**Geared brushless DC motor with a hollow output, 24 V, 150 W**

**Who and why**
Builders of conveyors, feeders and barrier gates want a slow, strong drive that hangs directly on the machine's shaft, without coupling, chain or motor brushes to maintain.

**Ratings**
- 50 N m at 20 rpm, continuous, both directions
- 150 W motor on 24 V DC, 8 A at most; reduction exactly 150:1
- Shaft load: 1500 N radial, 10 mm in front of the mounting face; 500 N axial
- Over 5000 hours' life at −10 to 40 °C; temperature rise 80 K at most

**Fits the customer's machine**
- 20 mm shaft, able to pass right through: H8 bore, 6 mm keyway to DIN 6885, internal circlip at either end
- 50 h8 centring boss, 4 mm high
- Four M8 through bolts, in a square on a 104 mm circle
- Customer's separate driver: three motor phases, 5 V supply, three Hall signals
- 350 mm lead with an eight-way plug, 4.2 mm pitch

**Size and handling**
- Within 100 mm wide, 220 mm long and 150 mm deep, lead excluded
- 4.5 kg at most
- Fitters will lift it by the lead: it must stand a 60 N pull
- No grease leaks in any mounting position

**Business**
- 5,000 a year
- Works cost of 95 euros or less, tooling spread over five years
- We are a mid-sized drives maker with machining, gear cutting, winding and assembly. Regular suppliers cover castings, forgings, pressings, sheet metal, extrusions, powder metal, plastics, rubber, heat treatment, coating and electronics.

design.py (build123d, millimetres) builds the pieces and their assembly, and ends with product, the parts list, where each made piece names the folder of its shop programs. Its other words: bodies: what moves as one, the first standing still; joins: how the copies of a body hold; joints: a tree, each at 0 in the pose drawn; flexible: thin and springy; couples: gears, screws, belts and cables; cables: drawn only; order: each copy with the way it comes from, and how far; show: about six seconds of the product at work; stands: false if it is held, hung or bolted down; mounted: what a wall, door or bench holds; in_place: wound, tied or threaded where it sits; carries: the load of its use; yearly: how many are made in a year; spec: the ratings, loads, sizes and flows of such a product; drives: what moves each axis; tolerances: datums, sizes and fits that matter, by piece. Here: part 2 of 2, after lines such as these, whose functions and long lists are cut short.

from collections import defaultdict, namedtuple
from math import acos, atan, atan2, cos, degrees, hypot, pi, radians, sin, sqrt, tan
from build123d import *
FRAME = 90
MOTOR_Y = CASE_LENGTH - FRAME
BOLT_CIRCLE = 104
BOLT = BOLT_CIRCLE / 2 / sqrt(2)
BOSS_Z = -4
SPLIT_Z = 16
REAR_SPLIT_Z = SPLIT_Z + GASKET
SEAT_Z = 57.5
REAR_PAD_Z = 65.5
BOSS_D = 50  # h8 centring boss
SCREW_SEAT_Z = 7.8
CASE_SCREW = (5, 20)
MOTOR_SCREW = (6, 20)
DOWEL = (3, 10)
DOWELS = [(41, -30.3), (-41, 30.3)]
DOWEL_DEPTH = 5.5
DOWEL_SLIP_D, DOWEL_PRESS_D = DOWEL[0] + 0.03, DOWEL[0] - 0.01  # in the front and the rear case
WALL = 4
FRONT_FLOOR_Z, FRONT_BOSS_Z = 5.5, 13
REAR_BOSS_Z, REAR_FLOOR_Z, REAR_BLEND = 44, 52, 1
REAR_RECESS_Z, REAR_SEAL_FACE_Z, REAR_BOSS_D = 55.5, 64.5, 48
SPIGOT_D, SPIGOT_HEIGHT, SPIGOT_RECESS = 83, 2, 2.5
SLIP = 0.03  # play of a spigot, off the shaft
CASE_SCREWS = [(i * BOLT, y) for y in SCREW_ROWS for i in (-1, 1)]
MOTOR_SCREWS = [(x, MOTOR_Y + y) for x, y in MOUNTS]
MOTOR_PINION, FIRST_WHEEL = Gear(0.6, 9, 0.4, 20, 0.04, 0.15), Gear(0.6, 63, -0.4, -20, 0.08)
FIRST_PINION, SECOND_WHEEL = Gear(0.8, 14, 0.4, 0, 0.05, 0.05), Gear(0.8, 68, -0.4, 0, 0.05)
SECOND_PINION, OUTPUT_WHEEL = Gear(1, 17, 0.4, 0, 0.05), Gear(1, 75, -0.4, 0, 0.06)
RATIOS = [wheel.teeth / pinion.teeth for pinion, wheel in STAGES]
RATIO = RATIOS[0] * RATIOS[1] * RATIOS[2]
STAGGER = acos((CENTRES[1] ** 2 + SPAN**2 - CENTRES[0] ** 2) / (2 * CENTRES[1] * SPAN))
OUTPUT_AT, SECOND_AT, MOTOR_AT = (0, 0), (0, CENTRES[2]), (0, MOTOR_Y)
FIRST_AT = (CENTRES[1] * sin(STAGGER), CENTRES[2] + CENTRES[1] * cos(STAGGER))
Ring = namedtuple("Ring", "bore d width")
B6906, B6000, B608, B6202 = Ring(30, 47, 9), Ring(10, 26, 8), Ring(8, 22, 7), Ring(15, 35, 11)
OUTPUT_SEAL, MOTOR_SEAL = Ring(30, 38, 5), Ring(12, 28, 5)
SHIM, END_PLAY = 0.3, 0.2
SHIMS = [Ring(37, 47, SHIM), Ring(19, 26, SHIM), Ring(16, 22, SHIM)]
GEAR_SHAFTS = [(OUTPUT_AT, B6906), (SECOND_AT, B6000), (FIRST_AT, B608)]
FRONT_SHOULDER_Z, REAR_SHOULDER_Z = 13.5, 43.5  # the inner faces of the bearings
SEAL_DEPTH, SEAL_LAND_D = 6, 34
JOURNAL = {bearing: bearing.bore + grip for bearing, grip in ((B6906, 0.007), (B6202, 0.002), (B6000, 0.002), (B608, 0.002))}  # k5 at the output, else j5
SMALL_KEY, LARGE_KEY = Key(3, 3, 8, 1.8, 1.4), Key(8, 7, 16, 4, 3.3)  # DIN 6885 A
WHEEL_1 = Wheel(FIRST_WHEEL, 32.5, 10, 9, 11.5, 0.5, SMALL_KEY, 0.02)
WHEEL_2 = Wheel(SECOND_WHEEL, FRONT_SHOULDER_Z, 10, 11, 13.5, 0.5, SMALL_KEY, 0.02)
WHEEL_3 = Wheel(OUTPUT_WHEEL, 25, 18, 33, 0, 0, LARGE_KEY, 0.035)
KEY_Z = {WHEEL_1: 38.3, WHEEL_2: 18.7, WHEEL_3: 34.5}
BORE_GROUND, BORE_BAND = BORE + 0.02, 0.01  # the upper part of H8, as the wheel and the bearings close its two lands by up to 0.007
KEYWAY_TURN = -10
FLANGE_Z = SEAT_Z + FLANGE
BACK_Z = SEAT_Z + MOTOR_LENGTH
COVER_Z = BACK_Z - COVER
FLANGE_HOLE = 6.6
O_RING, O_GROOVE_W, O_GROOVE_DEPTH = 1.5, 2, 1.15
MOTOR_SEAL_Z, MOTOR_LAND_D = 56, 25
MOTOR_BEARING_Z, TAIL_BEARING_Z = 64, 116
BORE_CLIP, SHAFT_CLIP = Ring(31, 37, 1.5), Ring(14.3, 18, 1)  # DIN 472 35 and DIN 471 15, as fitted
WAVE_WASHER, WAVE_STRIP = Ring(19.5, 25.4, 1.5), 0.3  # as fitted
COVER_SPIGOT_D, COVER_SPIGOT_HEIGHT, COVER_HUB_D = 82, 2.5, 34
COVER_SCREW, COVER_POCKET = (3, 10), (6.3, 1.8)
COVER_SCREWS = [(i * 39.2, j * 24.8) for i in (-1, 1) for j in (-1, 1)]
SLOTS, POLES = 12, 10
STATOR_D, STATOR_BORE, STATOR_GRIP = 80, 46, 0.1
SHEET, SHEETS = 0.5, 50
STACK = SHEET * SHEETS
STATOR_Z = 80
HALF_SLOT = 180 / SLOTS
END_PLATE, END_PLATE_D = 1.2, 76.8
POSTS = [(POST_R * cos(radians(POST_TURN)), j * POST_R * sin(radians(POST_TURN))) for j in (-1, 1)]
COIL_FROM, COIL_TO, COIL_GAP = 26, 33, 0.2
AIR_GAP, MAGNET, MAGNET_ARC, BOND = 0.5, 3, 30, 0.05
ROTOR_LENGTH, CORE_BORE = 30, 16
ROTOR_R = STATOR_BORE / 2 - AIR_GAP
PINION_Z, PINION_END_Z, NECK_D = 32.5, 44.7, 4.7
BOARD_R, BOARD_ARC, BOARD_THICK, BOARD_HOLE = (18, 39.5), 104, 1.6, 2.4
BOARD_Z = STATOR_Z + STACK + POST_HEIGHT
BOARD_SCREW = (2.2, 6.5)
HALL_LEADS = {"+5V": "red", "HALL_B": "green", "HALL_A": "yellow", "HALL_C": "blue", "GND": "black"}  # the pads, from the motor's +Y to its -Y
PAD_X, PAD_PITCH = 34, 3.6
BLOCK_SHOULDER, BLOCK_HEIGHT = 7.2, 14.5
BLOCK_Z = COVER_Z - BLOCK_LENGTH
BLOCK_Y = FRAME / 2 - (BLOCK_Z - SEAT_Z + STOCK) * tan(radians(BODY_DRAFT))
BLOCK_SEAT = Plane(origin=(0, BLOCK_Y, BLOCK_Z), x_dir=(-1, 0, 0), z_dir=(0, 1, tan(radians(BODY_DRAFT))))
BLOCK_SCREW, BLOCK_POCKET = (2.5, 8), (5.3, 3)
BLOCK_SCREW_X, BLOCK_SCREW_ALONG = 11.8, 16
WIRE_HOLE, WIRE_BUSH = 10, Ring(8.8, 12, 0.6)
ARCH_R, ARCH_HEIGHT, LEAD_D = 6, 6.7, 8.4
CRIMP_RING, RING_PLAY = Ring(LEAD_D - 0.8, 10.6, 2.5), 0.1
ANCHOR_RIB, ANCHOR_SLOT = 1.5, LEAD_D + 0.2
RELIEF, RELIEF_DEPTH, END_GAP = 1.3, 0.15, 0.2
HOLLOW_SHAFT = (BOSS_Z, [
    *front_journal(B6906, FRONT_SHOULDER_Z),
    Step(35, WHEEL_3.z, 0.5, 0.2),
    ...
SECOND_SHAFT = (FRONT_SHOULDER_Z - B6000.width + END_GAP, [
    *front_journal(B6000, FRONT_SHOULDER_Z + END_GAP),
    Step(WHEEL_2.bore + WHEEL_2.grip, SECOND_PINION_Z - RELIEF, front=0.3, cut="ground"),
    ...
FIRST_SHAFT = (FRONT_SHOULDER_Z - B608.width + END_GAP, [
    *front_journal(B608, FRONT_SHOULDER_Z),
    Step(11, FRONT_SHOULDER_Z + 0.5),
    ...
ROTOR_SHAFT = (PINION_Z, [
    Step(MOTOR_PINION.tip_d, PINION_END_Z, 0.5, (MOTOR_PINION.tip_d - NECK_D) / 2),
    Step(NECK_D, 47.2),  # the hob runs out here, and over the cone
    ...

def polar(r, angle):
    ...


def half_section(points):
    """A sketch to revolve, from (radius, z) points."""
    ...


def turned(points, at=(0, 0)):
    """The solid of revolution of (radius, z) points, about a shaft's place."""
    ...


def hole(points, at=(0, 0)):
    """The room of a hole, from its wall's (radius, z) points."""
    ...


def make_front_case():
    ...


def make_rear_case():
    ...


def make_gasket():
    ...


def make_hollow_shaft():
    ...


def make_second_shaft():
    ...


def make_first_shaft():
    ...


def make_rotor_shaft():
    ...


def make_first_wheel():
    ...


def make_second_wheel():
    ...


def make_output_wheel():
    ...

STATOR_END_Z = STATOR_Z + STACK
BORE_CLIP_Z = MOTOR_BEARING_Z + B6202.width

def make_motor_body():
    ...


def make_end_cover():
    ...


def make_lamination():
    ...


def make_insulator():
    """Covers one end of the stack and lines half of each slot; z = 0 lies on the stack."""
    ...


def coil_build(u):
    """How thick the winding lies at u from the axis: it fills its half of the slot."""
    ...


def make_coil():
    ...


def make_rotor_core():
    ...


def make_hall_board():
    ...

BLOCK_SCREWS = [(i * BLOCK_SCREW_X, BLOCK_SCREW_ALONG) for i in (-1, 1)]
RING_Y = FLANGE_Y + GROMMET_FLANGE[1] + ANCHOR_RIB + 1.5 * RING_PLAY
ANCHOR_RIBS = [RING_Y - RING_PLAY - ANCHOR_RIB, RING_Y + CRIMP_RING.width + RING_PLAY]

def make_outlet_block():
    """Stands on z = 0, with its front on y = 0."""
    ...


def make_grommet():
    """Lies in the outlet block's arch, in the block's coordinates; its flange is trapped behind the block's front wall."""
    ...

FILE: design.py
# ================================================================ bought parts
def make_ring(ring):
    with BuildPart() as part:
        with BuildSketch():
            Circle(ring.d / 2)
            Circle(ring.bore / 2, mode=Mode.SUBTRACT)
        extrude(amount=ring.width)
    return part.part


def make_bearing(size):
    r, outer, w = size.bore / 2, size.d / 2, size.width
    between, gap = r + 0.32 * (outer - r), 0.04 * (outer - r)
    track = [(between, 0), (between, w / 2 - 0.5), (between + 1, w / 2 - 0.5), (between + 1, w / 2 + 0.5), (between, w / 2 + 0.5), (between, w)]
    land, floor = between + gap, between + 1.02
    groove = [(land, w), (land, w / 2 + 0.52), (floor, w / 2 + 0.52), (floor, w / 2 - 0.52), (land, w / 2 - 0.52), (land, 0)]
    return turned([(r, 0), *track, (r, w)]), turned([(outer - 0.3, 0), (outer, 0.3), (outer, w - 0.3), (outer - 0.3, w), *groove])


def make_seal(size, dust_lip=True):
    """A shaft seal; its closed face lies on z = 0."""
    r, outer, w = size.bore / 2, size.d / 2, size.width
    lip = [(r, 0.7), (r, 0.3), (r + 1.3, 0.6)] if dust_lip else []
    return turned([*lip, (r + 1.7, 0), (outer - 0.3, 0), (outer, 0.3), (outer, w - 0.5), (outer - 0.3, w), (outer - 1.1, w), (outer - 1.1, 1.6),
                   (r + 1.7, 1.6), (r + 1.7, w - 0.6), (r + 0.6, w - 0.6), (r, w - 1.4), (r, w - 1.7), (r + 0.7, 1.6)])


def make_screw(size, head_d, head_height, key, button=False):
    """A socket screw; its head bears on z = 0."""
    d, length = size
    dome = [(head_d / 2, 0.25), (0.42 * head_d, 0.55 * head_height), (0.25 * head_d, head_height)]
    crown = dome if button else [(head_d / 2, 0.9 * head_height), (0.45 * head_d, head_height)]
    with BuildPart() as screw:
        add(hole([(0.38 * d, -length), (d / 2, 0.12 * d - length), (d / 2, 0), (head_d / 2, 0), *crown]))
        with BuildSketch(Plane.XY.offset(head_height)):
            RegularPolygon(key / 2, 6, major_radius=False)
        extrude(amount=-0.55 * head_height, mode=Mode.SUBTRACT)
    return screw.part


def make_tapping_screw():
    d, length = BOARD_SCREW
    with BuildPart() as screw:
        add(hole([(0.2, -length), (d / 2, 0.8 * d - length), (d / 2, 0), (2.1, 0), (2.1, 1.05), (1.4, 1.8)]))
        with BuildSketch(Plane.XY.offset(1.8)):
            Rectangle(2, 0.5)
            Rectangle(0.5, 2)
        extrude(amount=-1, mode=Mode.SUBTRACT)
    return screw.part


def make_wire_bush():
    """Its flange lies on z = 0, and its four barbed fingers spring out inside the motor's wall."""
    r, bore, flange = WIRE_HOLE / 2, WIRE_BUSH.bore / 2, WIRE_BUSH.d / 2
    barb = [(bore, -5.4), (r - 0.2, -5.4), (r + 0.35, -4.3), (r + 0.35, -4.1), (r - 0.05, -4.1)]
    with BuildPart() as bush:
        revolve(half_section([*barb, (r - 0.05, 0), (flange, 0), (flange, WIRE_BUSH.width), (bore + 0.4, WIRE_BUSH.width), (bore, 0.2)]), Axis.Z)
        with BuildSketch():
            for turn in (45, 135):
                Rectangle(WIRE_BUSH.d, 0.8, rotation=turn)
        extrude(amount=barb[0][1], mode=Mode.SUBTRACT)
    return bush.part


def make_dowel():
    r, length = DOWEL[0] / 2, DOWEL[1]
    return hole([(r - 0.3, 0), (r, 0.3), (r, length - 0.3), (r - 0.3, length)])


def make_key(key):
    """Lies along Z, on x = 0."""
    with BuildPart() as part:
        with BuildSketch(Plane.YZ):
            SlotOverall(key.length, key.w, rotation=90)
        extrude(amount=key.h)
    return part.part


def make_circlip(ring, lug_r, lug_d):
    with BuildPart() as clip:
        with BuildSketch():
            Circle(ring.d / 2)
            Circle(ring.bore / 2, mode=Mode.SUBTRACT)
            Polygon((0, 0), polar(ring.d, -16), polar(ring.d, 16), align=None, mode=Mode.SUBTRACT)
            with Locations(polar(lug_r, -17), polar(lug_r, 17)):
                Circle(lug_d / 2)
                Circle(lug_d / 4, mode=Mode.SUBTRACT)
        extrude(amount=ring.width)
    return clip.part


def make_wave_washer():
    """Three waves, pressed down by 1 mm between the bearing and the cover; they reach 0.1 into each."""
    rise = (WAVE_WASHER.width - WAVE_STRIP) / 2
    edges = [Edge.make_spline([Vector(*polar(d / 2, a), rise + (rise + 0.1) * cos(radians(3 * a))) for a in range(0, 360, 15)], periodic=True)
             for d in (WAVE_WASHER.bore, WAVE_WASHER.d)]
    with BuildPart() as washer:
        add(Solid.extrude(Face.make_surface_from_curves(*edges), (0, 0, WAVE_STRIP)))
    return washer.part


def make_o_ring():
    with BuildPart() as ring:
        Torus((SPIGOT_D + O_RING) / 2, O_RING / 2)
    return ring.part


def make_magnet():
    with BuildPart() as magnet:
        with BuildSketch():
            Circle(ROTOR_R)
            Circle(ROTOR_R - MAGNET, mode=Mode.SUBTRACT)
            Polygon((0, 0), polar(FRAME, -MAGNET_ARC / 2), polar(FRAME, MAGNET_ARC / 2), align=None, mode=Mode.INTERSECT)
        extrude(amount=ROTOR_LENGTH)
    return magnet.part


PLUG, PLUG_PITCH = (18, 11.6, 9.6), 4.2


def make_plug():
    """Eight ways, with keyed towers and a latch; the lead enters at y = 0."""
    w, length, height = PLUG
    with BuildPart() as plug:
        Box(w, length, height, align=(Align.CENTER, Align.MIN, Align.MIN))
        with BuildSketch(Plane.XZ.offset(-length)):
            with Locations((0, height / 2)), GridLocations(PLUG_PITCH, PLUG_PITCH, 4, 2):
                Rectangle(3.6, 3.6)
                Rectangle(2, 2, mode=Mode.SUBTRACT)
            with Locations(*[(i * PLUG_PITCH * 1.5 + side * 1.8, height / 2 + i * PLUG_PITCH / 2 - 1.8) for i in (-1, 1) for side in (-1, 1)]):
                Rectangle(1, 1, rotation=45, mode=Mode.SUBTRACT)
        extrude(amount=-8)
        with BuildSketch(Plane.YZ):
            Polygon((7, height - 1), (9, height - 1), (9, height + 1.5), (15, height + 1.5), (15, height + 0.4), (17.5, height + 1.8), (17.5, height + 2.6),
                    (1, height + 2.9), (1, height + 1.8), (7, height + 1.5), align=None)
        extrude(amount=1.8, both=True)
    return plug.part


# ================================================================ places
UNIT = Plane(origin=(0, 0, FRAME / 2), x_dir=(-1, 0, 0), z_dir=(0, 1, 0)).location
FLIP = Rot(180, 0, 0)


def place(at=(0, 0), z=0, turn=0):
    return UNIT * Pos(*at, z) * Rot(0, 0, turn)


def point(at, z):
    return [round(v, 3) for v in place(at, z).position]


def meshed(gear, at, turn, mate, mate_at):
    """The turn at which mate's teeth lie in the gaps of gear."""
    toward = degrees(atan2(mate_at[1] - at[1], mate_at[0] - at[0]))
    return (toward + 180 - (180 - (toward - turn) * gear.teeth) / mate.teeth) % (360 / mate.teeth)


SECOND_TURN = meshed(OUTPUT_WHEEL, OUTPUT_AT, KEYWAY_TURN + 180, SECOND_PINION, SECOND_AT)
FIRST_TURN = meshed(SECOND_WHEEL, SECOND_AT, SECOND_TURN, FIRST_PINION, FIRST_AT)
ROTOR_TURN = meshed(FIRST_WHEEL, FIRST_AT, FIRST_TURN, MOTOR_PINION, MOTOR_AT) - (WHEEL_1.z + WHEEL_1.proud - PINION_Z) * MOTOR_PINION.twist
BLOCK_PLACE = place(MOTOR_AT) * BLOCK_SEAT.location
PLUG_AT = (0, 146, 0)


def key_place(wheel, at, turn):
    return place(at, KEY_Z[wheel], turn) * Pos(wheel.bore / 2 - wheel.key.shaft_depth, 0)


def on_motor(at):
    return at[0], at[1] + MOTOR_Y


if __name__ == "__main__":
    inner, outer = ({size: make_bearing(size)[k] for size in (B6906, B6000, B608, B6202)} for k in (0, 1))
    lamination, insulator, coil, magnet = make_lamination(), make_insulator(), make_coil(), make_magnet()
    output_seal, small_key, dowel = make_seal(OUTPUT_SEAL), make_key(SMALL_KEY), make_dowel()
    case_screw, motor_screw = make_screw(CASE_SCREW, 8.5, 5, 4), make_screw(MOTOR_SCREW, 10, 6, 5)
    cover_screw, block_screw = make_screw(COVER_SCREW, 5.7, 1.65, 2, button=True), make_screw(BLOCK_SCREW, 4.5, 2.5, 2)
    board_screw, washer = make_tapping_screw(), make_ring(Ring(6.4, 12, 1.6))

    def bearing_places(at, size):
        return [place(at, FRONT_SHOULDER_Z - size.width), place(at, REAR_SHOULDER_Z)]

    assembly = Compound(children=[
        place() * make_front_case(),  # Front case-1
        place() * make_rear_case(),  # Rear case-1
        place(z=SPLIT_Z) * make_gasket(),  # Gasket-1
        *[place(at, REAR_SPLIT_Z + DOWEL_DEPTH - DOWEL[1]) * dowel for at in DOWELS],  # Dowel
        *[place(at, SCREW_SEAT_Z) * FLIP * case_screw for at in CASE_SCREWS],  # Case screw, thread lock
        place(z=BOSS_Z + SEAL_DEPTH - OUTPUT_SEAL.width) * output_seal,  # Output seal-1
        place(z=REAR_SEAL_FACE_Z - SEAL_DEPTH + OUTPUT_SEAL.width) * FLIP * output_seal,  # Output seal-2

        place(turn=KEYWAY_TURN) * make_hollow_shaft(),  # Hollow shaft-1
        place(z=WHEEL_3.z, turn=KEYWAY_TURN + 180) * make_output_wheel(),  # Output wheel-1
        key_place(WHEEL_3, OUTPUT_AT, KEYWAY_TURN + 180) * make_key(LARGE_KEY),  # Output key-1
        *[spot * inner[B6906] for spot in bearing_places(OUTPUT_AT, B6906)],  # Output bearing inner ring
        *[spot * outer[B6906] for spot in bearing_places(OUTPUT_AT, B6906)],  # Output bearing outer ring
        place(OUTPUT_AT, REAR_SHOULDER_Z + B6906.width) * make_ring(SHIMS[0]),  # Output shim-1

        place(SECOND_AT, 0, SECOND_TURN) * make_second_shaft(),  # Second pinion shaft-1
        place(SECOND_AT, WHEEL_2.z, SECOND_TURN) * make_second_wheel(),  # Second wheel-1
        key_place(WHEEL_2, SECOND_AT, SECOND_TURN) * small_key,  # Wheel key-2
        *[spot * inner[B6000] for spot in bearing_places(SECOND_AT, B6000)],  # Second bearing inner ring
        *[spot * outer[B6000] for spot in bearing_places(SECOND_AT, B6000)],  # Second bearing outer ring
        place(SECOND_AT, REAR_SHOULDER_Z + B6000.width) * make_ring(SHIMS[1]),  # Second shim-1

        place(FIRST_AT, 0, FIRST_TURN) * make_first_shaft(),  # First pinion shaft-1
        place(FIRST_AT, WHEEL_1.z, FIRST_TURN) * make_first_wheel(),  # First wheel-1
        key_place(WHEEL_1, FIRST_AT, FIRST_TURN) * small_key,  # Wheel key-1
        *[spot * inner[B608] for spot in bearing_places(FIRST_AT, B608)],  # First bearing inner ring
        *[spot * outer[B608] for spot in bearing_places(FIRST_AT, B608)],  # First bearing outer ring
        place(FIRST_AT, REAR_SHOULDER_Z + B608.width) * make_ring(SHIMS[2]),  # First shim-1

        place(MOTOR_AT) * make_motor_body(),  # Motor body-1
        place(MOTOR_AT) * make_end_cover(),  # End cover-1
        place(MOTOR_AT, SEAT_Z + O_GROOVE_DEPTH / 2) * make_o_ring(),  # Spigot O-ring-1
        place(MOTOR_AT, MOTOR_SEAL_Z + MOTOR_SEAL.width) * FLIP * make_seal(MOTOR_SEAL, dust_lip=False),  # Motor seal-1
        *[place(at, FLANGE_Z) * washer for at in MOTOR_SCREWS],  # Motor washer
        *[place(at, FLANGE_Z + 1.6) * motor_screw for at in MOTOR_SCREWS],  # Motor screw, thread lock
        *[place(on_motor(at), BACK_Z - COVER_POCKET[1]) * cover_screw for at in COVER_SCREWS],  # Cover screw, thread lock
        *[place(MOTOR_AT, STATOR_Z + k * SHEET) * lamination for k in range(SHEETS)],  # Stator lamination
        place(MOTOR_AT, STATOR_Z) * FLIP * insulator,  # Slot insulator-1
        place(MOTOR_AT, STATOR_END_Z) * insulator,  # Slot insulator-2
        *[place(MOTOR_AT, STATOR_Z + STACK / 2, (2 * k + 1) * HALF_SLOT) * coil for k in range(SLOTS)],  # Stator coil
        place(MOTOR_AT, BOARD_Z + BOARD_THICK) * FLIP * make_hall_board(),  # Hall board-1
        *[place(on_motor(at), BOARD_Z + BOARD_THICK) * board_screw for at in POSTS],  # Board screw

        place(MOTOR_AT, 0, ROTOR_TURN) * make_rotor_shaft(),  # Rotor shaft-1
        place(MOTOR_AT, STATOR_Z, ROTOR_TURN) * make_rotor_core(),  # Rotor core-1
        *[place(MOTOR_AT, STATOR_Z, ROTOR_TURN + k * 360 / POLES) * magnet for k in range(POLES)],  # Rotor magnet
        place(MOTOR_AT, MOTOR_BEARING_Z) * inner[B6202],  # Motor bearing inner ring-1
        place(MOTOR_AT, MOTOR_BEARING_Z) * outer[B6202],  # Motor bearing outer ring-1
        place(MOTOR_AT, TAIL_BEARING_Z) * inner[B6000],  # Tail bearing inner ring-1
        place(MOTOR_AT, TAIL_BEARING_Z) * outer[B6000],  # Tail bearing outer ring-1
        place(MOTOR_AT, BORE_CLIP_Z, 90) * make_circlip(BORE_CLIP, 15.6, 5),  # Bore circlip-1
        place(MOTOR_AT, MOTOR_BEARING_Z - SHAFT_CLIP.width) * make_circlip(SHAFT_CLIP, 8.9, 3.4),  # Shaft circlip-1
        place(MOTOR_AT, TAIL_BEARING_Z + B6000.width) * make_wave_washer(),  # Wave washer-1

        BLOCK_PLACE * make_outlet_block(),  # Outlet block-1
        BLOCK_PLACE * make_grommet(),  # Grommet-1
        BLOCK_PLACE * Pos(0, BLOCK_SCREW_ALONG) * make_wire_bush(),  # Wire bush-1
        BLOCK_PLACE * Pos(0, RING_Y, ARCH_HEIGHT) * Rot(-90, 0, 0) * make_ring(CRIMP_RING),  # Crimp ring-1
        *[BLOCK_PLACE * Pos(*at, BLOCK_SHOULDER - BLOCK_POCKET[1]) * block_screw for at in BLOCK_SCREWS],  # Block screw, thread lock
        Pos(PLUG_AT) * make_plug(),  # Plug-1
    ])


# ================================================================ wiring
def routed(points, radius):
    """A wire along straight runs between points, bent at radius."""
    points = [Vector(p) for p in points]
    ways = [(b - a).normalized() for a, b in zip(points, points[1:])]
    marks = [(points[0], ways[0])]
    for corner, before, after in zip(points[1:], ways, ways[1:]):
        run = radius * tan(radians(before.get_angle(after)) / 2)
        marks += [(corner - before * run, before), (corner + after * run, after)]
    marks.append((points[-1], ways[-1]))
    marks = [mark for mark, last in zip(marks, [None, *marks]) if not last or (mark[0] - last[0]).length > 0.3]
    return [["frame", [round(v, 2) for v in at], [round(v, 3) for v in way]] for at, way in marks]


def wire(d, colour, points, radius=None):
    """A wire inside the motor; its points are measured from the motor's axis."""
    return {"d": d, "finish": colour, "through": routed([point(on_motor(p), p[2]) for p in points], radius or 3.3 * d)}


def coil_head(r):
    return END_PLATE + coil_build(r)


def from_sheath(x, rise, z):
    """From the end of the lead's sheath to the hole in the motor's wall."""
    y = BLOCK_Y + ARCH_HEIGHT + rise
    return [(x, y, SHEATH_END_Z), (x, y, z)]


def phase_lead(colour, x, tooth, by=None):
    z, end = HOLE_Z - 0.8, polar(COIL_MIDDLE - 1, tooth)
    return wire(1.8, colour, [*from_sheath(x, -1.2, z), (x, by or 38.5, z), (*end, z), (*end, STATOR_END_Z + coil_head(COIL_MIDDLE - 1))], 5.6)


def hall_lead(colour, k):
    x, z, pad = (2 - k) * 1.3, HOLE_Z + 2, (PAD_X, (2 - k) * PAD_PITCH)
    return wire(1.2, colour, [*from_sheath(x, 1.2, z), (x, 37 - k * 1.4, z), (24 - k, 19 - k * 3.4, z), (*pad, z), (*pad, BOARD_Z + BOARD_THICK)])


def crossover(r, first, last):
    """The winding wire from one coil's head round to another's, on the flange side."""
    head, count = STATOR_Z - coil_head(r), max(round(abs(last - first) / 30), 1)
    arc = [(*polar(r, first + (last - first) * k / count), CROSSOVER_Z) for k in range(count + 1)]
    return wire(1.5, "copper", [(*arc[0][:2], head), *arc, (*arc[-1][:2], head)], 4.8)


SHEATH_END_Z, HOLE_Z = BLOCK_Z + ANCHOR_RIBS[1] + ANCHOR_RIB + 0.25, BLOCK_Z + BLOCK_SCREW_ALONG
COIL_MIDDLE, CROSSOVER_Z = (COIL_FROM + COIL_TO) / 2, STATOR_Z - 10.5
OUTLET = Vector(point((0, MOTOR_Y + BLOCK_Y + ARCH_HEIGHT), BLOCK_Z))
LEAD_LEAN, LEAD_DRIFT = 23, -4.5
FAN_REACH = 10  # the sheath ends this far in front of the plug, and the cores fan out
FAN = Vector(PLUG_AT) + (0, -FAN_REACH, 30)
PINS = [(1.8, "yellow"), (1.8, "blue"), (1.2, "green"), (1.2, "yellow"), (1.8, "green"), (1.2, "black"), (1.2, "blue"), (1.2, "red")]


def lead():
    up, radius = Vector(-sin(radians(LEAD_LEAN)), 0, cos(radians(LEAD_LEAN))), 3.05 * LEAD_D
    front, back = OUTLET - (0, radius + 0.8, 0), Vector(LEAD_DRIFT, FAN.Y, OUTLET.Z)
    points = [OUTLET + (0, SHEATH_END_Z - BLOCK_Z, 0), front, front + up * 2 * radius, back + up * 2 * radius, back + up * (FAN.X - back.X) / up.X, FAN]
    return {"d": LEAD_D, "finish": "black plastic", "through": routed(points, radius)}


def plug_lead(pin, d, colour):
    """From the sheath's end to its pin; pins 1 to 4 are the lower row."""
    column, row = (pin - 1) % 4 - 1.5, (pin - 1) // 4 - 0.5
    start, end = FAN + Vector(column, row) * 1.9, Vector(PLUG_AT) + (column * PLUG_PITCH, 0, PLUG[2] / 2 + row * PLUG_PITCH)
    points = [start, start - (0, 0, 2), (end.X, start.Y, FAN.Z / 2), (end.X, start.Y, end.Z), end]
    return {"d": d, "finish": colour + " plastic", "through": routed(points, 6)}


# Supply: both rails come from the separate driver through the eight-way plug. The driver holds the fuse, the stop circuit and the
# current limit: at the motor's full 8 A the gears would give 65 N m, so it is set lower, to the gearbox's 50.
# 24 V, 8 A: pin 1 U (yellow), pin 5 V (green) and pin 2 W (blue) run in the lead, AWG 18 each, to the star-connected coils.
# Each phase has two pairs of coils in series; the coils of a pair are wound against each other, and so are the two pairs.
# Neighbouring coils of two phases are wound alike. The teeth, from lead to star point: U +165 -195 -345 +15, V -75 +45 +255 -225,
# W -105 +135 +285 -315. Hall states ABC = 101, 100, 110, 010, 011, 001 call for current from U to V, U to W, V to W, V to U, W to U, W to V.
# 5 V, 20 mA: pin 8 (red) and pin 6 (black) run in the lead to the Hall board; Hall A (pin 4, yellow), B (pin 3, green)
# and C (pin 7, blue) return in it to the driver's Hall inputs. There is no brake, encoder or fan.
# The 350 mm lead is one filled eight-core cable, whose sheath runs on through the grommet and the crimp ring. Its cores are undrawn inside it
cables = [
    lead(),
    *[plug_lead(pin, *core) for pin, core in enumerate(PINS, 1)],
    phase_lead("green plastic", 2, 75, by=37), phase_lead("blue plastic", 0, 105, by=37), phase_lead("yellow plastic", -2, 165),
    *[hall_lead(colour + " plastic", k) for k, colour in enumerate(HALL_LEADS.values())],
    *[crossover(26.4, tooth, tooth + 30) for tooth in range(45, 360, 60)],  # each pair of coils
    crossover(28.1, 195, 345), crossover(29.7, 45, -105), crossover(31.3, 135, 285),  # U, V and W to the opposite pair
    crossover(32.9, 225, 315), crossover(32.9, 315, 375),  # the star point
]


# ================================================================ product
def copies(name, count, first=1):
    return [f"{name}-{k}" for k in range(first, first + count)]


def made(name, material, finish, **more):
    return {name: {"folder": name.lower().replace(" ", "_"), "material": material, "finish": finish, **more}}


def bearing_pieces(name, bought, **more):
    return {f"{name} bearing {ring} ring": {"bought": bought, **more} for ring in ("inner", "outer")}


def rings(name, k=1):
    return [f"{name} bearing inner ring-{k}", f"{name} bearing outer ring-{k}"]


def hinge(name, at, z):
    return {"name": name, "type": "hinge", "on": "frame", "moves": name, "at": point(at, z), "axis": REAR}


def put(what, way, travel, **more):
    return {"put": [what] if isinstance(what, str) else what, "from": way, "travel": travel, **more}


def toward(turn):
    return [round(-cos(radians(turn)), 4), 0, round(sin(radians(turn)), 4)]


def shaft_group(name, shaft, key, turn, side):
    """A shaft with its key, its wheel and both bearings, which are pressed on by their inner rings."""
    return {"group": f"{name.lower()} gear", "steps": [
        {"put": [shaft]}, put(key, toward(turn), 15), put(f"{name} wheel-1", side, 50), put(rings(name, 1), FRONT, 30), put(rings(name, 2), REAR, 30)]}


def fit(at, z, d, size, position=0.04, ra=1.6):
    return {"at": [*at, z], "d": d, "size": size, "position": position, "ra": ra}


def seal_bore(seal, z):
    return fit((0, 0), z, seal.d, "H8", 0.1)


def drawing(datums, *features):
    return {"general": "ISO 2768-mK", "datums": datums, "features": list(features)}


def case_tolerances(split_z, seat_z, *more):
    """The gasket face and the output bearing's seat are the datums."""
    return drawing([[FRAME / 2 - WALL / 2, 0, split_z], [B6906.d / 2, 0, seat_z]], *(fit(at, seat_z, bearing.d, "H7") for at, bearing in GEAR_SHAFTS), *more)


def shaft_tolerances(shaft, bearing, shoulder_z, *more):
    """The front bearing's shoulder and journal are the datums; each ground step is drawn at the middle of its band."""
    seats = [fit((0, 0), step.end - 0.7, step.d, "js5", 0.02, 0.4) for step in shaft[1] if step.cut == "ground"]
    return drawing([[0, bearing.bore / 2 + 0.1, shoulder_z], [0, JOURNAL[bearing] / 2, shoulder_z - 3]], *seats, *more)


def wheel_tolerances(wheel):
    """The hub's face and the bore are the datums."""
    middle = wheel.face / 2
    return drawing([[0, wheel.bore / 2 + 0.8, 0], [0, wheel.bore / 2, middle]], fit((0, 0), middle, wheel.bore, "JS6", 0.02, 0.8))


FRONT, REAR, UP = [0, -1, 0], [0, 1, 0], [0, 0, 1]
PAINT, GEAR_STEEL = "#1b2740 paint", "case-hardening steel 16MnCr5"
LAMINATIONS, COILS, MAGNETS = copies("Stator lamination", SHEETS), copies("Stator coil", SLOTS), copies("Rotor magnet", POLES)
RATED_NM, RATED_RPM = 50, 20

product = {
    "name": "Geared brushless DC motor, 24 V 150 W, 150:1 parallel hollow-shaft gearbox",
    "yearly": 5000,
    "pieces": {
        **made("Front case", "aluminium A380", PAINT),  # the pad and the boss's rim are bare metal
        **made("Rear case", "aluminium A380", PAINT),
        **made("Gasket", "card", "#6fbf9f plastic"),  # oil-proof fibre sheet
        **made("Hollow shaft", "steel C45", "steel"),
        **made("Output wheel", GEAR_STEEL, "steel"),
        **made("Second pinion shaft", GEAR_STEEL, "steel"),
        **made("Second wheel", GEAR_STEEL, "steel"),
        **made("First pinion shaft", GEAR_STEEL, "steel"),
        **made("First wheel", GEAR_STEEL, "steel"),
        **made("Motor body", "aluminium A380", PAINT),
        **made("End cover", "aluminium A380", PAINT),
        **made("Stator lamination", "electrical steel M400-50A", "steel"),
        **made("Slot insulator", "PA6-GF30", "#e6e0cc plastic"),
        **made("Rotor shaft", GEAR_STEEL, "steel"),
        **made("Rotor core", "sintered steel", "steel"),
        **made("Hall board", "FR4", "green plastic"),
        **made("Outlet block", "PA6-GF30", "black plastic"),
        **made("Grommet", "rubber NBR", "black rubber"),
        "Stator coil": {"bought": "enamelled copper winding wire, 3 x 0.8 mm, 8 turns wound on the tooth", "material": "copper", "finish": "copper", "grams": 9.5},
        "Rotor magnet": {"bought": "NdFeB arc magnet N38SH, R22.5 x R19.5 x 30, 30 degrees", "finish": "nickel", "grams": 7.4},
        **bearing_pieces("Output", "deep-groove ball bearing 6906, 30 x 47 x 9", material="bearing steel 100Cr6", finish="steel", grams=24),
        **bearing_pieces("Second", "BEARING 6000"),
        **bearing_pieces("First", "BEARING 608"),
        **bearing_pieces("Motor", "BEARING 6202"),  # this and the tail bearing are shielded (2Z) and greased for life
        **bearing_pieces("Tail", "BEARING 6000"),
        **{f"{name} shim": {"bought": f"shim ring DIN 988 {ring.bore} x {ring.d} x {SHIM}, chosen to set the end play", "material": "spring steel", "finish": "steel"}
           for name, ring in zip(("Output", "Second", "First"), SHIMS)},
        "Output key": {"bought": "parallel key DIN 6885 A 8 x 7 x 16", "material": "steel C45", "finish": "steel"},
        "Wheel key": {"bought": "parallel key DIN 6885 A 3 x 3 x 8", "material": "steel C45", "finish": "steel"},
        "Output seal": {"bought": "rotary shaft lip seal TC 30 x 38 x 5", "material": "rubber NBR", "finish": "black rubber", "grams": 4},
        "Motor seal": {"bought": "rotary shaft lip seal SC 12 x 28 x 5", "material": "rubber NBR", "finish": "black rubber", "grams": 4},
        "Spigot O-ring": {"bought": "ORING 83x1.5", "material": "rubber NBR"},
        "Bore circlip": {"bought": "circlip DIN 472 35 x 1.5", "material": "spring steel", "finish": "blackened steel", "flexible": True},
        "Shaft circlip": {"bought": "circlip DIN 471 15 x 1", "material": "spring steel", "finish": "blackened steel", "flexible": True},
        "Wave washer": {"bought": "wave spring washer for a 26 mm bearing, 2.5 mm free, 60 N at 1.5 mm", "material": "spring steel",
                        "finish": "blackened steel", "flexible": True},
        "Wire bush": {"bought": "nylon snap bush for a 10 mm hole in a 4 mm wall", "material": "PA6", "finish": "black plastic", "flexible": True},
        "Crimp ring": {"bought": "strain relief crimp ring for 8.4 mm cable, 7.6 x 10.6 x 2.5 as closed", "material": "brass C260", "finish": "brass"},
        "Dowel": {"bought": "ISO2338 3x10"},
        "Case screw, thread lock": {"bought": "ISO4762 M5x20", "finish": "blackened steel"},
        "Motor screw, thread lock": {"bought": "ISO4762 M6x20", "finish": "blackened steel"},
        "Motor washer": {"bought": "ISO7089 M6"},
        "Cover screw, thread lock": {"bought": "ISO7380 M3x10", "finish": "blackened steel"},
        "Block screw, thread lock": {"bought": "ISO4762 M2.5x8", "finish": "zinc steel"},
        "Board screw": {"bought": "TAPPING 2.2x6.5"},
        "Plug": {"bought": "eight-way keyed crimp plug 5557-08R, 4.2 mm pitch, 9 A", "material": "PA6", "finish": "white plastic", "grams": 5},
    },
    "bodies": {
        "frame": ["Rear case-1"],
        "output": ["Hollow shaft-1", "Output wheel-1", "Output key-1", *copies("Output bearing inner ring", 2)],
        "second shaft": ["Second pinion shaft-1", "Second wheel-1", "Wheel key-2", *copies("Second bearing inner ring", 2)],
        "first shaft": ["First pinion shaft-1", "First wheel-1", "Wheel key-1", *copies("First bearing inner ring", 2)],
        "rotor": ["Rotor shaft-1", "Rotor core-1", *MAGNETS, "Motor bearing inner ring-1", "Tail bearing inner ring-1", "Shaft circlip-1"],
    },
    "joins": [
        *[[f"{name} wheel-1", shaft, "press"] for name, shaft in (("Output", "Hollow shaft-1"), ("Second", "Second pinion shaft-1"), ("First", "First pinion shaft-1"))],
        *[[ring, shaft, "press"] for name, shaft in (("Output", "Hollow shaft-1"), ("Second", "Second pinion shaft-1"), ("First", "First pinion shaft-1"))
          for ring in copies(f"{name} bearing inner ring", 2)],
        *[[pin, "Rear case-1", "press"] for pin in copies("Dowel", 2)],
        ["Output seal-1", "Front case-1", "press"], ["Output seal-2", "Rear case-1", "press"], ["Motor seal-1", "Motor body-1", "press"],
        *[[a, b, "glue"] for a, b in zip(LAMINATIONS, LAMINATIONS[1:])],  # bonding varnish
        *[[sheet, "Motor body-1", "press"] for sheet in LAMINATIONS],  # shrunk in
        *[[winding, cap, "tie"] for winding in COILS for cap in copies("Slot insulator", 2)],
        ["Rotor core-1", "Rotor shaft-1", "press"],
        *[[arc, "Rotor core-1", "glue"] for arc in MAGNETS],
        ["Motor bearing inner ring-1", "Rotor shaft-1", "press"], ["Tail bearing inner ring-1", "Rotor shaft-1", "press"],
        ["Bore circlip-1", "Motor body-1", "snap"], ["Shaft circlip-1", "Rotor shaft-1", "snap"], ["Wire bush-1", "Motor body-1", "snap"],
    ],
    "joints": [hinge("output", OUTPUT_AT, 30), hinge("second shaft", SECOND_AT, 30), hinge("first shaft", FIRST_AT, 30), hinge("rotor", MOTOR_AT, 90)],
    "couples": [
        {"follows": "second shaft", "drive": "output", "ratio": -RATIOS[2], "between": ["Second pinion shaft-1", "Output wheel-1"]},
        {"follows": "first shaft", "drive": "second shaft", "ratio": -RATIOS[1], "between": ["First pinion shaft-1", "Second wheel-1"]},
        {"follows": "rotor", "drive": "first shaft", "ratio": -RATIOS[0], "between": ["Rotor shaft-1", "First wheel-1"]},
    ],
    "drives": [{"joint": "output", "by": [LAMINATIONS[SHEETS // 2], "Rotor core-1"], "rated": RATED_NM, "peak": RATED_NM, "speed": 6 * RATED_RPM, "brake": False}],
    "cables": cables,
    "order": [
        {"group": "stator", "steps": [
            {"put": LAMINATIONS[:1]}, *[put(sheet, REAR, 5) for sheet in LAMINATIONS[1:]],
            put("Slot insulator-1", FRONT, 25), put("Slot insulator-2", REAR, 25),
            {"put": COILS, "in_place": "wound"}]},
        {"group": "rotor", "steps": [
            {"put": ["Rotor shaft-1"]}, put("Rotor core-1", REAR, 50), put(MAGNETS, REAR, 50), put(rings("Tail"), REAR, 20)]},
        {"group": "motor", "steps": [
            {"put": ["Motor body-1"]}, put("@stator", REAR, 65),  # shrunk into the bare body at 150 C
            put(rings("Motor"), REAR, 70), put("Bore circlip-1", REAR, 60),  # through the stator's bore, once the body has cooled
            put("@rotor", REAR, 100), put("Shaft circlip-1", FRONT, 40), put("Motor seal-1", FRONT, 35),
            put("Hall board-1", REAR, 25), put(copies("Board screw", 2), REAR, 25),
            put("Wave washer-1", REAR, 10), put("End cover-1", REAR, 20), put(copies("Cover screw, thread lock", 4), REAR, 15),
            put("Wire bush-1", UP, 15), put("Grommet-1", UP, 20), put("Crimp ring-1", UP, 20),  # all three come threaded on the lead
            put("Outlet block-1", UP, 20), put(copies("Block screw, thread lock", 2), UP, 20),
            put("Spigot O-ring-1", FRONT, 35)]},
        shaft_group("First", "First pinion shaft-1", "Wheel key-1", FIRST_TURN, REAR),
        shaft_group("Output", "Hollow shaft-1", "Output key-1", KEYWAY_TURN + 180, REAR),
        shaft_group("Second", "Second pinion shaft-1", "Wheel key-2", SECOND_TURN, FRONT),
        # The wheels overhang their neighbours' bearings, so the shafts are meshed from the side in a nest, and go into the case as one.
        {"group": "gear train", "steps": [
            {"put": ["@second gear"]}, put("@output gear", toward(-90), 30), put("@first gear", toward(90 - degrees(STAGGER)), 30)]},
        {"put": ["Rear case-1"]},
        put(copies("Dowel", 2), FRONT, 15),
        put(["Output shim-1", "Second shim-1", "First shim-1"], FRONT, 50),
        put("@gear train", FRONT, 60),  # the outer rings slide into their seats
        put("Gasket-1", FRONT, 30),  # 60 g of lithium grease goes in first, and is left undrawn
        put("Front case-1", FRONT, 30),
        put(copies("Case screw, thread lock", 6), FRONT, 35),
        put("Output seal-1", FRONT, 15), put("Output seal-2", REAR, 15),
        put("@motor", REAR, 40),  # its free rotor turns as the pinion's helix enters the first wheel
        put(copies("Motor washer", 4), REAR, 70), put(copies("Motor screw, thread lock", 4), REAR, 90),
        put("Plug-1", UP, 20),
    ],
    "show": [{"move": {"output": 360}, "seconds": 3, "steady": True}, {"move": {"output": 0}, "seconds": 3, "steady": True}],
    "carries": [{"on": ["Hollow shaft-1"], "newtons": 1500}, {"on": ["Hollow shaft-1"], "newtons": 500, "way": REAR}],

    # At their worst the fits below move the motor's pinion 0.148 toward its wheel; the mesh has room for 0.15.
    "tolerances": {
        "Front case": case_tolerances(SPLIT_Z, FRONT_BOSS_Z - 3, fit(DOWELS[0], SPLIT_Z - 2, DOWEL_SLIP_D, "JS7"), fit(OUTPUT_AT, BOSS_Z / 2, BOSS_D, "h8"),
                                      seal_bore(OUTPUT_SEAL, BOSS_Z + 3)),
        "Rear case": case_tolerances(REAR_SPLIT_Z, REAR_BOSS_Z + 3, *(fit(at, REAR_SPLIT_Z + 2, DOWEL_PRESS_D, "JS7") for at in DOWELS),
                                     fit(MOTOR_AT, SEAT_Z - 1, SPIGOT_D, "H7"), seal_bore(OUTPUT_SEAL, REAR_SEAL_FACE_Z - 3)),
        "Motor body": drawing([[BOLT, BOLT - FLANGE_HOLE, SEAT_Z], [B6202.d / 2, 0, MOTOR_BEARING_Z + 5]],
                              fit((0, 0), MOTOR_BEARING_Z + 5, B6202.d, "H7"), fit((0, 0), STATOR_Z + 5, STATOR_D, "JS7"),
                              fit((0, 0), SEAT_Z - 1, SPIGOT_D - SLIP, "h6"), fit((0, 0), COVER_Z - 1.5, COVER_SPIGOT_D, "H7", 0.03),
                              seal_bore(MOTOR_SEAL, MOTOR_SEAL_Z + 2)),
        "End cover": drawing([[COVER_SPIGOT_D / 2 + 1.5, 0, COVER_Z], [(COVER_SPIGOT_D - SLIP) / 2, 0, COVER_Z - 1]],
                             fit((0, 0), COVER_Z - 1, COVER_SPIGOT_D - SLIP, "h6", 0.025), fit((0, 0), TAIL_BEARING_Z + 4, B6000.d, "H7", 0.025)),
        "Hollow shaft": shaft_tolerances(HOLLOW_SHAFT, B6906, FRONT_SHOULDER_Z,
                                         *(fit((0, 0), z, BORE_GROUND, [-BORE_BAND, BORE_BAND], ra=0.8) for z in (BOSS_Z + 5, REAR_PAD_Z - 5))),
        "Second pinion shaft": shaft_tolerances(SECOND_SHAFT, B6000, FRONT_SHOULDER_Z + END_GAP),
        "First pinion shaft": shaft_tolerances(FIRST_SHAFT, B608, FRONT_SHOULDER_Z),
        "Rotor shaft": shaft_tolerances(ROTOR_SHAFT, B6202, BORE_CLIP_Z),
        **{f"{name} wheel": wheel_tolerances(wheel) for name, wheel in (("First", WHEEL_1), ("Second", WHEEL_2), ("Output", WHEEL_3))},
    },
    "stands": False,
    "mounted": ["Front case-1"],  # by four M8 bolts of the machine's, which pass through both halves
    "spec": {"grams": 3980, "volts": 24, "watts": 192, "rpm": RATED_RPM * RATIO, "celsius": [-10, 40],
             "mates": [["Front case-1", f"PCD {BOLT_CIRCLE}"]],
             "loads": [{"joint": "output", "newton_metres": RATED_NM},
                       {"on": "Hollow shaft-1", "newtons": 1500, "way": [0, 0, -1], "at": point(OUTPUT_AT, -10)}]},
}
